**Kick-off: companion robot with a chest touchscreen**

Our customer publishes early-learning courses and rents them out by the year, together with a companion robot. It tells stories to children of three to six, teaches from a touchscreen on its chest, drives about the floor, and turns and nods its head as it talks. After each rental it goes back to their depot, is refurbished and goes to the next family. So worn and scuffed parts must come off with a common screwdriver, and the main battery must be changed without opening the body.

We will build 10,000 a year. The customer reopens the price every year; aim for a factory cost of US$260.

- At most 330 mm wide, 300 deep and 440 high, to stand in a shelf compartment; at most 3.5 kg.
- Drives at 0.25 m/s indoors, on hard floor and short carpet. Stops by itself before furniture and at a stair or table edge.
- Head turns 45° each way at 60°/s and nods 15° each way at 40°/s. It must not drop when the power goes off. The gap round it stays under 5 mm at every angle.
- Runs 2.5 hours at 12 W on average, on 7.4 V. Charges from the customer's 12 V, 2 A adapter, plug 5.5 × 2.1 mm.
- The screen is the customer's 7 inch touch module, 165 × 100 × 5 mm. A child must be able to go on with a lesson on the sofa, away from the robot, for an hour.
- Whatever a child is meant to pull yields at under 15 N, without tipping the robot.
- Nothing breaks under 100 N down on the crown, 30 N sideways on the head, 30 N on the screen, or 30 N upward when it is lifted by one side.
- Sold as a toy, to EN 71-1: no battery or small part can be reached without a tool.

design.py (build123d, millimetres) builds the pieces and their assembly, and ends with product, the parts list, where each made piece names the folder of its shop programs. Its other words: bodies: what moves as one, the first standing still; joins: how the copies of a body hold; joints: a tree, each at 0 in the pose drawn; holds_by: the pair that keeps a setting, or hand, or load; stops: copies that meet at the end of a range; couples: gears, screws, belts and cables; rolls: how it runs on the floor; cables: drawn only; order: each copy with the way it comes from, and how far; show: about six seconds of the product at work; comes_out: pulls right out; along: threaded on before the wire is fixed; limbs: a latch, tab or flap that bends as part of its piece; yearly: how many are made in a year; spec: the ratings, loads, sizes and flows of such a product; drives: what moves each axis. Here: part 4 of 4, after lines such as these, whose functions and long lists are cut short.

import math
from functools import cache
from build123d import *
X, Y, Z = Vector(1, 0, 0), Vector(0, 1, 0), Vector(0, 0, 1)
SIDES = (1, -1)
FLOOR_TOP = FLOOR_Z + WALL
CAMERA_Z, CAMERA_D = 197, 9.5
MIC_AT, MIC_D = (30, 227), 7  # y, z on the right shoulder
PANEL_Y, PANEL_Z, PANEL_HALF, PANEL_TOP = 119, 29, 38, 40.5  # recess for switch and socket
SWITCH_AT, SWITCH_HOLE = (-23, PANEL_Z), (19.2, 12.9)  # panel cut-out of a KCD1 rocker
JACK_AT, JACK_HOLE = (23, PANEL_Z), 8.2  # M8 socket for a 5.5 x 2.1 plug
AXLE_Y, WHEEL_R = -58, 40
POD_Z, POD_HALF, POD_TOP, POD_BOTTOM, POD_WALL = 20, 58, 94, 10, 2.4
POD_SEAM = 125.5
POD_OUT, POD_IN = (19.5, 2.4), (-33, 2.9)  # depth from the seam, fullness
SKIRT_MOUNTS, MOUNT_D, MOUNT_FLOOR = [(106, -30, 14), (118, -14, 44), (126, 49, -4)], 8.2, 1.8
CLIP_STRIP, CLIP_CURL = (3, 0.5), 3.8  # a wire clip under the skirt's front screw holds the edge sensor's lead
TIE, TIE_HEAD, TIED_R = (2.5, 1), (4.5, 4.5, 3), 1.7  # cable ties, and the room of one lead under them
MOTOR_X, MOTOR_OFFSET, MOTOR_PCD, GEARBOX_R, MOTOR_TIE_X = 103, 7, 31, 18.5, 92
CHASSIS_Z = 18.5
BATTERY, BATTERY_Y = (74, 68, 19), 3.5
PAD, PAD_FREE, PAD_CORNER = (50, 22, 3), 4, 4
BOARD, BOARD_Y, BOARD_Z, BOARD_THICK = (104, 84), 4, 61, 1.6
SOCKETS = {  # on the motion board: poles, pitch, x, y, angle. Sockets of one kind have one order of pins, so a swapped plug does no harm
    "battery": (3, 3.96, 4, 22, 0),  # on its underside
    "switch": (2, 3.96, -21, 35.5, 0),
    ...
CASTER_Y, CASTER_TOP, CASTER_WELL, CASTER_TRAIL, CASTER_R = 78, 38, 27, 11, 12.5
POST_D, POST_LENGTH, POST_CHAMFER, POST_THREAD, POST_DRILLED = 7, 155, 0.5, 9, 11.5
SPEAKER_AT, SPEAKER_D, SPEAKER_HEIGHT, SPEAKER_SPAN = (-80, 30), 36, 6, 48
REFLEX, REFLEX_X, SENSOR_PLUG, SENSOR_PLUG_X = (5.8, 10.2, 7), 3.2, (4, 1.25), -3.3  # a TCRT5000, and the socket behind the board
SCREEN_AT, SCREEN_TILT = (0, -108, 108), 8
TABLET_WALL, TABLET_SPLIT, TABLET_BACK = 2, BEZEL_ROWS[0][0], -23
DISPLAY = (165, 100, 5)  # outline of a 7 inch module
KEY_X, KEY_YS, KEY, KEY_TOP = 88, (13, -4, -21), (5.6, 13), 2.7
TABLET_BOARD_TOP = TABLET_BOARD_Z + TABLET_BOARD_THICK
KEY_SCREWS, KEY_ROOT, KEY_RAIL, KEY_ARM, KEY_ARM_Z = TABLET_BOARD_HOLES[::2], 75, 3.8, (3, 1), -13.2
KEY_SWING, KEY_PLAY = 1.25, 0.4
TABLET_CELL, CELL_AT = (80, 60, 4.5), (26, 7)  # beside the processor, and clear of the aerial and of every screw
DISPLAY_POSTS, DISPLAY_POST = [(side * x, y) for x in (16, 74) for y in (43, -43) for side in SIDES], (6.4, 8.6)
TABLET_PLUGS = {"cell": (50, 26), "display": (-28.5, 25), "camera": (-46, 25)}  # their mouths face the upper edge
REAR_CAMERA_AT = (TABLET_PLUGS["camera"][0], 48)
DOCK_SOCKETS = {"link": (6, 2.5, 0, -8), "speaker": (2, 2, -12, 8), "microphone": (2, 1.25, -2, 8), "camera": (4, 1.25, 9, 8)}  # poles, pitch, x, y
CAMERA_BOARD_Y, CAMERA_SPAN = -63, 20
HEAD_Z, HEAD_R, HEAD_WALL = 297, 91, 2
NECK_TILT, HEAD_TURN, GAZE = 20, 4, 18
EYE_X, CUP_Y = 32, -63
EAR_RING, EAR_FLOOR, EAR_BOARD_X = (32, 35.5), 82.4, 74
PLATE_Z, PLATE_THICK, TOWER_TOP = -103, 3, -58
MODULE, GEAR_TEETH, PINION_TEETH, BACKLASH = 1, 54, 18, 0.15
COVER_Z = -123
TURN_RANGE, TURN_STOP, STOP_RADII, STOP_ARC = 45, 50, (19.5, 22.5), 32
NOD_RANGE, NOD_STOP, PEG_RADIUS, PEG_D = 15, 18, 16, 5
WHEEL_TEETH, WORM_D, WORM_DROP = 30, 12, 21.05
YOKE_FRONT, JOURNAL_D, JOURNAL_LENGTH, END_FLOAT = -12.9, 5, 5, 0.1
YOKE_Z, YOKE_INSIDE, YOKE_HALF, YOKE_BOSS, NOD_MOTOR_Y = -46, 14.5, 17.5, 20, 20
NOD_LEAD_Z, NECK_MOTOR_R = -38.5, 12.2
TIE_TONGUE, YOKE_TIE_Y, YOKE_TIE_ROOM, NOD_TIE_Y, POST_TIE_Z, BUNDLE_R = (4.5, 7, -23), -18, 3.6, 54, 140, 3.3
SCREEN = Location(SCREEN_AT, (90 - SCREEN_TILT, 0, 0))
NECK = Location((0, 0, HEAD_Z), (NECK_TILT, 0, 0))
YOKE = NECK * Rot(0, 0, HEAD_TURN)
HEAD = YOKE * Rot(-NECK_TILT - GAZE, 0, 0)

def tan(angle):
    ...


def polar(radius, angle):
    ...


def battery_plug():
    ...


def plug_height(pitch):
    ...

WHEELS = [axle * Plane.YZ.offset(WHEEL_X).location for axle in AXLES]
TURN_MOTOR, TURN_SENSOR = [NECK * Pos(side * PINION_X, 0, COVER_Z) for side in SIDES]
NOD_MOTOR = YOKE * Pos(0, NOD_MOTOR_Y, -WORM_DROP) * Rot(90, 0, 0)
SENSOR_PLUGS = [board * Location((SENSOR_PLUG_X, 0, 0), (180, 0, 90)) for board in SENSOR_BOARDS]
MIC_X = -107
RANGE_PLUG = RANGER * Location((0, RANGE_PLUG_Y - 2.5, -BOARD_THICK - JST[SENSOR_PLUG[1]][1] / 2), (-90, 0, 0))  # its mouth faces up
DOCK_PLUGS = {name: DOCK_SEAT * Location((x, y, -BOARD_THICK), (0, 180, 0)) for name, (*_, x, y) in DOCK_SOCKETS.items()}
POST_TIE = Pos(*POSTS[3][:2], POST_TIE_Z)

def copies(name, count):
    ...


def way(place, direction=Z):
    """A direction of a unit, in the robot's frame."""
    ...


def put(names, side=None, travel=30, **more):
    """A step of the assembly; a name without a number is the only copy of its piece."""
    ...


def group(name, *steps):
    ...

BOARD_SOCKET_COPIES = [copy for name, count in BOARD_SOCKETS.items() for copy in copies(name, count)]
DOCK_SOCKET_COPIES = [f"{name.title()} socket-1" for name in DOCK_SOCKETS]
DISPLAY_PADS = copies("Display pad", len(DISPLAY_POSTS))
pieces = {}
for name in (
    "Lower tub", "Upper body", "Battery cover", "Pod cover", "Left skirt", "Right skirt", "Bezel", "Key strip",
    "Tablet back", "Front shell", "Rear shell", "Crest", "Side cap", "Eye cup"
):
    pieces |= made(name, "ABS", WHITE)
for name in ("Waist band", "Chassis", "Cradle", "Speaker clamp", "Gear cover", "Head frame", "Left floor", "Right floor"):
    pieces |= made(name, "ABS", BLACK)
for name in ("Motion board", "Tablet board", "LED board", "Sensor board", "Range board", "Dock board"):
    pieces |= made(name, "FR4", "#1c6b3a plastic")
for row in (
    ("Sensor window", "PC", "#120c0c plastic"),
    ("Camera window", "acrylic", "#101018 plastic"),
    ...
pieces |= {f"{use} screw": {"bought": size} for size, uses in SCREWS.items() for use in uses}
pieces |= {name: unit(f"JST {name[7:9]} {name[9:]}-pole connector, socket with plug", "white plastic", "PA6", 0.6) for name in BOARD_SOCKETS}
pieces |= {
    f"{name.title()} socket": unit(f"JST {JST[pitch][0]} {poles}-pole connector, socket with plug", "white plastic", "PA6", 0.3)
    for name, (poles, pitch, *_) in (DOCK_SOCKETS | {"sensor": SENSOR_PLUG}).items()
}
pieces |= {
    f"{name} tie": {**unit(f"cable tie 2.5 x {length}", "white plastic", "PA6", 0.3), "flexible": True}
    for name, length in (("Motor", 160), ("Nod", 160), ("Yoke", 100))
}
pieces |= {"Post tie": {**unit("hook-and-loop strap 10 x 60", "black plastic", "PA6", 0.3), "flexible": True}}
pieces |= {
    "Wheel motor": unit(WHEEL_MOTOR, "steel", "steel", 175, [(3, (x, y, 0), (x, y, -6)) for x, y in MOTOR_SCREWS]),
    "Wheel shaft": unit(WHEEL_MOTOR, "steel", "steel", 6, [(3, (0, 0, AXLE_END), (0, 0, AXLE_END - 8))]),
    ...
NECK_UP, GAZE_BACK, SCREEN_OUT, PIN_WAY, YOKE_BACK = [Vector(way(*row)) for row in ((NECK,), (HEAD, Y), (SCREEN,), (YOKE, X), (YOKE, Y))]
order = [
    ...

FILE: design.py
    put("Battery", -Z, 35),
    put("Battery cover", -Z, 15),
    put(copies("Cover screw", 2), -Z, 15),
    group(
        "tablet",
        put("Bezel"),
        put(["Display frame", "Display glass"], -SCREEN_OUT, 25),
        put(["Tablet cell", *DISPLAY_PADS], -SCREEN_OUT, 20),
        group(
            "tablet back",
            put("Tablet back"),
            put(copies("Tablet magnet", 3), SCREEN_OUT, 10),
            put("Rear camera", SCREEN_OUT, 15),
            group(
                "tablet board",
                put("Tablet board"),
                put(["Compute module", *copies("Key switch", 3)], SCREEN_OUT, 10),
                put("Dock contacts", -SCREEN_OUT, 10),
            ),
            put("@tablet board", SCREEN_OUT, 15),
            put("Key strip", SCREEN_OUT, 15),
            put(copies("Tablet board screw", 2) + copies("Key screw", 2), SCREEN_OUT, 15),
        ),
        put("@tablet back", -SCREEN_OUT, 25),
        put(copies("Tablet screw", 4), -SCREEN_OUT, 15),
    ),
    put("@tablet", SCREEN_OUT, 40),
]


def joined(how, holder, *held):
    return [[copy, holder, how] for copy in held]


joins = [
    *joined("glue", "Lower tub-1", "Sensor window-1"),
    *joined("snap", "Lower tub-1", "Main switch-1"),
    *joined("glue", "Upper body-1", "Camera window-1", "Microphone-1"),
    *joined("press", "Upper body-1", *copies("Body insert", 4)),  # knurled, and melted in with a hot tip
    *joined("glue", "Chassis-1", "Battery pad-1"),
    *joined("solder", "Motion board-1", *BOARD_SOCKET_COPIES),
    *[[f"LED socket-{k}", f"LED board-{k}", "solder"] for k in (1, 2, 3, 4)],
    *[[f"{name}-{k}", f"Sensor board-{k}", "solder"] for name in ("Sensor socket", "Reflex sensor") for k in (1, 2, 3, 4)],
    *joined("solder", "Range board-1", "Range socket-1", "Range receiver-1", *copies("Range lamp", 2)),
    *joined("solder", "Dock board-1", "Dock pins-1", *DOCK_SOCKET_COPIES),
    *[[f"Motor tie-{k}", f"Wheel motor-{k}", "tie"] for k in (1, 2)],
    ["Nod tie-1", "Nod motor-1", "tie"],
    ["Yoke tie-1", "Yoke-1", "tie"],
    ["Post tie-1", "Frame post-4", "tie"],
    *[
        [f"{held}-{k}", f"{holder}-{k}", how]
        for held, holder, how in (("Tyre", "Wheel hub", "overmould"), ("Pod ring", "Pod cover", "glue"), ("Ear ring", "Side cap", "glue"))
        for k in (1, 2)
    ],
    ["Pod cover-1", "Left skirt-1", "snap"],
    ["Pod cover-2", "Right skirt-1", "snap"],
    *joined("glue", "Cradle-1", *copies("Cradle magnet", 3)),
    *joined("glue", "Tablet back-1", "Rear camera-1", *copies("Tablet magnet", 3)),
    *joined("glue", "Display frame-1", "Bezel-1", "Tablet cell-1", *DISPLAY_PADS),
    *joined("solder", "Tablet board-1", "Compute module-1", "Dock contacts-1", *copies("Key switch", 3)),
    *joined("press", "Neck plate-1", *copies("Turn bearing outer", 2)),
    *joined("press", "Yoke-1", *copies("Nod bearing outer", 2)),
    *joined("snap", "Worm-1", "Worm clip-1"),
    # A flat drives each pinion, which lies between the flat's shoulder and a post of the neck plate; the press only takes up play
    ["Pinion-1", "Turn shaft-1", "press"],
    ["Pinion-2", "Turn sensor shaft-1", "press"],
    # Only the frame's hubs grip the nod pin. A forked anvil backs the near cheek; the far hub stands on an anvil that also stops the pin's tip
    ["Head frame-1", "Nod pin-1", "press"],
]

HEAD_PIECES = {
    "Nod pin": 1, "Worm wheel": 1, "Nod sensor rotor": 1, "Nod bearing inner": 2, "Head frame": 1, "Front shell": 1,
    "Front shell screw": 4, "Face panel": 1, "Crest": 1, "Face screw": 6
}
HEAD_PIECES |= {
    "Eye lens": 2, "Eye cup": 2, "LED board": 4, "LED socket": 4, "Eye screw": 4, "Ear screw": 4, "Side cap": 2,
    "Cap screw": 4, "Ear ring": 2, "Rear shell": 1, "Rear shell screw": 4
}
# The worm wheel moves with the head only until its clutch slips
HEAD_PIECES |= {"Clutch hub": 1, "Clutch screw": 1, "Clutch washer": 1, "Disc spring": 1, "Clutch nut": 1}
TABLET_PIECES = {
    "Bezel": 1, "Key strip": 1, "Display frame": 1, "Display glass": 1, "Tablet cell": 1, "Tablet board": 1, "Key switch": 3, "Dock contacts": 1
}
TABLET_PIECES |= {
    "Compute module": 1, "Tablet board screw": 2, "Key screw": 2, "Tablet back": 1, "Rear camera": 1, "Tablet magnet": 3, "Tablet screw": 4,
    "Display pad": len(DISPLAY_POSTS)
}
YOKE_PIECES = {
    "Yoke": 1, "Turn gear": 1, "Half ring": 2, "Half ring screw": 4, "Turn bearing inner": 2, "Nod motor": 1, "Nod motor screw": 2,
    "Nod sensor": 1, "Nod sensor screw": 2, "Nod bearing outer": 2, "Worm bearing": 1, "Worm bearing screw": 2, "Nod tie": 1, "Yoke tie": 1
}


def hinge(name, on, moves, at, axis, limits=None):
    return {"name": name, "type": "hinge", "on": on, "moves": moves, "at": list(at), "axis": list(axis), **({"range": limits} if limits else {})}


def key_limb(k, y):
    box = [[KEY_ROOT + 0.3, y - 8, KEY_ARM_Z - 1], [KEY_X + 4, y + 8, KEY_TOP + 1]]
    root = (SCREEN * Pos(KEY_ROOT, y, KEY_ARM_Z)).position
    return {"name": f"key {k}", "of": "Key strip-1", "box": box, "at": list(root), "axis": way(SCREEN, Y), "range": [0, KEY_SWING]}


loads = [
    {"on": "Crest-1", "newtons": 100, "way": [0, 0, -1], "at": [0, 0, HEAD_Z + HEAD_R]},
    {"on": "Side cap-1", "newtons": 30, "way": [-1, 0, 0], "at": [HEAD_R, 0, HEAD_Z]},
    {"on": "Display glass-1", "newtons": 30, "way": list(-SCREEN_OUT), "at": list(SCREEN_AT)},
    {"on": "Pod cover-1", "newtons": 30, "way": [0, 0, 1], "at": [POD_SEAM + POD_OUT[0] - 1, AXLE_Y, POD_BOTTOM]},
]


PAIR, TRIPLE, FOUR = ("red", "black"), ("red", "white", "black"), ("red", "black", "white", "green")
SIX, FLAT_CABLE = ("red", "white", "blue", "black", "green", "yellow"), ("orange", "orange")


def on(body_name, place, *points):
    return [(body_name, (place * Pos(point)).position) for point in points]


def fixed(*points):
    return on("base", Location(), *points)


def lead(d, colours, *corners, across=X):
    """Cores that run side by side from corner to corner, and round each of them; at their end they lie along across."""
    bodies, points = zip(*reversed(corners))
    legs = [b - a for a, b in zip(points, points[1:])]
    path = [(bodies[0], points[0], legs[0], across)]
    for k, (before, after) in enumerate(zip(legs, legs[1:]), 1):
        room = min(before.length * (0.95 if k == 1 else 0.49), after.length * (0.95 if k == len(legs) - 1 else 0.49))
        turn = before.get_angle(after)
        reach = min(room, (8 + len(colours)) * d * max(tan(turn / 2), 0.4))
        path.append((bodies[k], points[k] - before.normalized() * reach, before, across))
        across = across.rotate(Axis((0, 0, 0), before.cross(after)), turn)
        path.append((bodies[k], points[k] + after.normalized() * reach, after, across))
    path.append((bodies[-1], points[-1], legs[-1], across))
    shifts = [1.05 * d * (k - (len(colours) - 1) / 2) for k in range(len(colours))]
    return [
        {
            "d": d,
            "finish": f"{colour} plastic",
            "through": [[name, list(at + side * shift), list(heading.normalized())] for name, at, heading, side in path]
        }
        for colour, shift in zip(colours, shifts)
    ]


def to_board(d, colours, corners, name, height, shift=0):
    """A lead that comes down from a height into its plug on the motion board."""
    _, pitch, x, y, angle = SOCKETS[name]
    across = Vector(polar(1, angle % 180))
    at = Vector(x, BOARD_Y + y) + across * shift
    return lead(d, colours, *corners, *fixed(at + Z * height, at + Z * (BOARD_Z + BOARD_THICK + plug_height(pitch))), across=across)


def rising(start, height):
    return fixed(start, (*tuple(start)[:2], height))


def dock(name, back):
    """From so far behind a plug of the dock's board, into it."""
    top = plug_height(DOCK_SOCKETS[name][1])
    return on("base", DOCK_PLUGS[name], (0, 0, top + back), (0, 0, top))


def through_neck(angle, x, z):
    """A lead's way from the yoke: down the hollow stem, through the tie on the post, and round a loop behind the posts,
    which lets the upper body be lifted 100 mm with its leads plugged in."""
    stem, (across, along) = polar(3.8, angle), polar(BUNDLE_R / 2.2, angle)
    beside = on("base", POST_TIE, *[(POST_D / 2 + BUNDLE_R + across, along, rise) for rise in (18, -22)])
    return on("yoke", YOKE, (*stem, z)) + on("base", NECK, (*stem, COVER_Z - 30)) + beside + fixed((x, 116, POST_TIE_Z - 24), (x, 116, 100))


def over_tongue(x, layer, angle, end):
    """Through the tie on the yoke's tongue, and on through the neck."""
    z = YOKE_Z + 3.9 + 1.3 * layer
    return on("yoke", YOKE, (x, TIE_TONGUE[2] - 10, z), (x, YOKE_FRONT + 1, z)) + through_neck(angle, end, z)


def spare(x, z):
    """The far end of such a loop for a lead that stands still."""
    return fixed((x, 104, z + 14), (x, 104, z - 14))


def battery_lead():
    """It lies round the pad on top of the pack, long enough for the pack to be drawn out before it is unplugged."""
    (x, y), top = battery_plug(), CHASSIS_Z + BATTERY[2]
    over, far, plug = top + PAD[2] / 2, -PAD[0] / 2 - 8, BOARD_Z - plug_height(SOCKETS["battery"][1])
    return lead(1.8, TRIPLE, *fixed((far, -26, top), (far, -18, over), (far, y - 8, over), (x, y - 8, over), (x, y, over), (x, y, plug)))


def sensor_lead(plug, name, height, *corners):
    """From the plug behind a sensor's board, round some corners, then up and over to the motion board."""
    points = [(plug * Pos(0, 0, plug_height(SENSOR_PLUG[1]))).position, *map(Vector, corners)]
    return to_board(0.8, FOUR, fixed(*points[:-1]) + rising(points[-1], height), name, height)

def pod_lead(side, plug, name):
    """It leaves the wheel at once, passes through the wire clip, and is tied to the gearbox just inside the arch."""
    (x, y, z), level = plug.position, WHEEL_R + MOTOR_OFFSET
    curl, gearbox = side * (SKIRT_MOUNTS[0][0] + MOUNT_FLOOR - CLIP_CURL / 2), AXLE_Y - GEARBOX_R - TIED_R
    return sensor_lead(
        plug, name, 82, (x, y, z + 13), (curl, y, level), (curl, gearbox - 1.5, level),
        (side * (MOTOR_TIE_X + 6), gearbox, level), (side * (MOTOR_TIE_X - 22), gearbox, level)
    )


def nod_motor_lead():
    """From the motor's tail along its can, under the tie, and through the yoke's wall."""
    can, tail = -WORM_DROP - NECK_MOTOR_R - TIED_R, NOD_MOTOR_Y + 50
    return on("yoke", YOKE, (0, tail, -26), (0, tail + 7, -26), (0, tail + 7, can), (0, NOD_TIE_Y - 8, can), (0, NOD_MOTOR_Y + 10, NOD_LEAD_Z))


def in_tablet(d, colours, name, height, *corners):
    """A lead that ends in a plug of the tablet board, at that height over it."""
    return lead(d, colours, *on("tablet", SCREEN, *corners, (*TABLET_PLUGS[name], TABLET_BOARD_TOP + height)))


def light_lead(side, eye):
    if eye:
        start = on("head", HEAD, *[(side * EYE_X, y, 0) for y in (CUP_Y + 2 + BOARD_THICK + plug_height(2), -16)], (side * EYE_X, -16, -42))
    else:
        start = on("head", HEAD, *[(side * x, 0, 0) for x in (EAR_BOARD_X - BOARD_THICK - plug_height(2), 40)], (side * 36, -6, -48))
    place = 1 if eye else 3
    route = start + over_tongue(side * place, 0, 270 + side * 28 * place, -8 + side * 2 * place)
    return to_board(1, PAIR, route, "lights", 95, side * 2 * place)


harness = [
    battery_lead(),
    to_board(2, ("red", "red"), rising((SWITCH_AT[0], PANEL_Y - 14, PANEL_Z + 2.7), 96), "switch", 96),
    to_board(1.6, PAIR, rising((JACK_AT[0], PANEL_Y - 10.5, PANEL_Z + 3.4), 86), "charger", 86),
    *[
        to_board(1.1, SIX, rising((side * 46, AXLE_Y, WHEEL_R + MOTOR_OFFSET + 15), 92), name, 92)
        for side, name in zip(SIDES, ("left wheel", "right wheel"))
    ],
    pod_lead(1, SENSOR_PLUGS[0], "left sensor"),
    pod_lead(-1, SENSOR_PLUGS[1], "right sensor"),
    sensor_lead(SENSOR_PLUGS[2], "rear left sensor", 82),
    sensor_lead(SENSOR_PLUGS[3], "rear right sensor", 82),
    sensor_lead(RANGE_PLUG, "front sensor", 80, (0, RANGE_PLUG.position.Y, 44), (0, -70, 44), (0, -48, 56)),
    to_board(1.2, SIX, dock("link", 12)[::-1] + fixed((0, -52, 90)), "dock", 90),
    lead(0.9, FOUR, *fixed((5, CAMERA_BOARD_Y + 1.2, CAMERA_Z - 3), (5, -48, CAMERA_Z - 3)), *dock("camera", 18)),
    lead(0.9, PAIR, *fixed((MIC_X + 6, *MIC_AT), (-88, *MIC_AT), (-88, 85, 175), (-88, 85, 115), (-2, -58, 112)), *dock("microphone", 11)),
    lead(1.1, PAIR, *rising((*SPEAKER_AT, FLOOR_TOP + SPEAKER_HEIGHT), 102), *fixed((-12, -58, 102)), *dock("speaker", 11)),
    to_board(1.1, PAIR, on("base", TURN_MOTOR, (0, -8, -50), (0, -8, -68)) + spare(30, 92), "turn", 85, -4),
    to_board(1, FOUR, on("base", TURN_SENSOR, (0, 0, -14), (0, 0, -55)) + spare(-4, 92), "turn", 80, 2),
    to_board(1.1, PAIR, nod_motor_lead() + through_neck(60, 16, NOD_LEAD_Z), "nod", 92, 3),
    to_board(1, TRIPLE, on("yoke", YOKE, (-12, 2, -16.5), (-11.5, 2, -33), (-12, -36, -33)) + over_tongue(0, 1, 125, 8), "nod", 88, -2),
    *[light_lead(side, eye) for side in SIDES for eye in (True, False)],
    # In the tablet: the cell's lead, and the flat cables of display and rear camera, each drawn as two cores
    # Those of cell and display are 85 long, so they are plugged in while bezel and back lie side by side
    in_tablet(1, TRIPLE, "cell", 3, (0, CELL_AT[1] + TABLET_CELL[1] / 2, -7), (0, 53, -7), (TABLET_PLUGS["cell"][0], 53, TABLET_BOARD_TOP + 3)),
    in_tablet(
        0.3, FLAT_CABLE, "display", 1, (TABLET_PLUGS["display"][0], 42, -DISPLAY[2]),
        *[(TABLET_PLUGS["display"][0], y, z) for y, z in ((42, -6.5), (20, -6.5), (20, -9.5), (52, -9.5), (52, TABLET_BOARD_TOP + 1))]
    ),
    in_tablet(0.3, FLAT_CABLE, "camera", 1, (*REAR_CAMERA_AT, TABLET_BACK + 5), (*REAR_CAMERA_AT, TABLET_BOARD_TOP + 1)),
]
cables = [core for cores in harness for core in cores]

product = {
    "name": "Companion robot with chest touchscreen",
    "yearly": 10000,
    "pieces": pieces,
    "bodies": {
        "base": ["Lower tub-1"],
        **{
            f"{side} wheel": [f"{name}-{k}" for name in ("Wheel shaft", "Wheel hub", "Tyre", "Wheel screw")]
            for k, side in ((1, "left"), (2, "right"))
        },
        "caster fork": ["Caster fork-1"],
        "caster wheel": ["Caster wheel-1"],
        "yoke": [copy for row in YOKE_PIECES.items() for copy in copies(*row)],
        "head": [copy for row in HEAD_PIECES.items() for copy in copies(*row)],
        "tablet": [copy for row in TABLET_PIECES.items() for copy in copies(*row)],
        "turn pinion": ["Turn shaft-1", "Pinion-1"],
        "sensor pinion": ["Turn sensor shaft-1", "Pinion-2"],
        "worm": ["Nod shaft-1", "Worm-1", "Worm screw-1", "Worm washer-1", "Worm clip-1"],
    },
    "joins": joins,
    "joints": [
        hinge("left wheel", "base", "left wheel", WHEELS[0].position, X),
        hinge("right wheel", "base", "right wheel", WHEELS[1].position, X),
        hinge("caster swivel", "base", "caster fork", (0, CASTER_Y, CASTER_TOP - 6), Z),
        hinge("caster wheel", "caster fork", "caster wheel", (0, CASTER_Y + CASTER_TRAIL, CASTER_R), X),
        hinge("head turn", "base", "yoke", (NECK * Pos(0, 0, TOWER_TOP)).position, NECK_UP, [-TURN_RANGE - HEAD_TURN, TURN_RANGE - HEAD_TURN]),
        hinge("head nod", "yoke", "head", HEAD.position, PIN_WAY, [-NOD_RANGE, NOD_RANGE]),
        hinge("turn pinion", "base", "turn pinion", TURN_MOTOR.position, NECK_UP),
        hinge("sensor pinion", "base", "sensor pinion", TURN_SENSOR.position, NECK_UP),
        hinge("worm", "yoke", "worm", NOD_MOTOR.position, YOKE_BACK),
        # Three pairs of magnets pull with about 17 N through their walls and the dock's pins push with 6 N, so it comes off
        # with 11 N, before the robot tips; one pair is named
        {
            **hinge("tablet", "base", "tablet", SCREEN.position, SCREEN_OUT, [0, 30]),
            "type": "slide",
            "comes_out": True,
            "holds_by": ["Tablet magnet-3", "Cradle magnet-3"]
        },
    ],
    "couples": [
        {"follows": "turn pinion", "drive": "head turn", "ratio": -GEAR_TEETH / PINION_TEETH, "between": ["Pinion-1", "Turn gear-1"]},
        {"follows": "sensor pinion", "drive": "head turn", "ratio": -GEAR_TEETH / PINION_TEETH, "between": ["Pinion-2", "Turn gear-1"]},
        {"follows": "worm", "drive": "head nod", "ratio": -WHEEL_TEETH, "between": ["Worm-1", "Worm wheel-1"]},
    ],
    "drives": [
        {"joint": "left wheel", "by": ["Wheel motor-1", "Wheel shaft-1"], "rated": 0.2, "peak": 0.8, "speed": 360},
        {"joint": "right wheel", "by": ["Wheel motor-2", "Wheel shaft-2"], "rated": 0.2, "peak": 0.8, "speed": 360},
        {"joint": "head turn", "by": ["Turn motor-1", "Turn shaft-1"], "rated": 0.2, "peak": 0.4, "speed": 60},
        {"joint": "head nod", "by": ["Nod motor-1", "Nod shaft-1"], "rated": 0.25, "peak": 0.5, "speed": 40},
    ],
    # A key's range ends where it touches its switch, whose button goes 0.15 further
    "limbs": [key_limb(k, y) for k, y in enumerate(KEY_YS, 1)],
    "stops": [{"joint": "tablet", "at": 0, "between": ["Tablet back-1", "Cradle-1"]}],
    "rolls": {"along": [0, -1, 0], "wheels": [["left wheel", "Tyre-1"], ["right wheel", "Tyre-2"], ["caster wheel", "Caster wheel-1"]]},
    # Rails: 12 V 2 A from the adapter to the charger, 1 A into the battery; 7.4 V 5 A from the battery through VH plugs (10 A), a 5 A fuse,
    # reverse guard and main switch to the drivers; 5 V 2.5 A from a step-down converter to the dock and the lights; 3.3 V 0.4 A to the
    # controller, encoders and sensors. The converter runs on the adapter whenever that is plugged in, so both batteries charge, on or off.
    # The dock is live only while the tablet is in it, through a resettable fuse of 2 A.
    # The tablet runs on the dock or on its own 3.7 V cell, which the dock charges; a comparator changes over in 5 microseconds.
    # It drives camera, microphone and speaker through the dock, whose board has a socket for each.
    # Its upper key or the dock's RUN line starts it; it shuts down and drops its own supply when RUN falls, or that key is held.
    # Wheel motors and Hall encoders: one DRV8848, sockets "left wheel" and "right wheel", 1 A each, limited to 2 A.
    # Pushed along while it is off, the robot's motors feed the battery through a diode across the switch, or else a 9 V suppressor.
    # Turn and nod motors: a second DRV8848, limited to 0.5 A, sockets "turn" and "nod", which also bring in their potentiometers' wipers.
    # Eyes and ears: two MOSFETs, socket "lights". Edge sensors: an analogue input and a socket each; a MOSFET pulses their lamps, and the
    # controller takes the dark reading from the lit one. Ranger: socket "front sensor", with a MOSFET on a timer for its 38 kHz bursts.
    # There is no stop button: the main switch cuts the drives, and the adapter puts their drivers to sleep.
    # Each lead is drawn as it lies; the plugs at motors and tablet board are left out
    "cables": cables,
    "order": order,
    "show": [
        {"light": True, "move": {"roll": 220}, "seconds": 1.2},
        {"move": {"head turn": 40}, "seconds": 0.8},
        {"move": {"head turn": -45, "head nod": -12}, "seconds": 1.5},
        {"move": {"head turn": 0, "head nod": 14}, "seconds": 0.9},
        {"move": {"head nod": -14}, "seconds": 0.8},
        {"move": {"head nod": 0, "roll": 0}, "seconds": 1.2},
    ],
    # The loads are those of a child who leans on the head, knocks it, pushes on the screen or lifts the robot by a pod.
    "spec": {"size": [290, 252, 390], "grams": 3000, "volts": 7.4, "watts": 12, "run_hours": 2.5, "loads": loads},
}
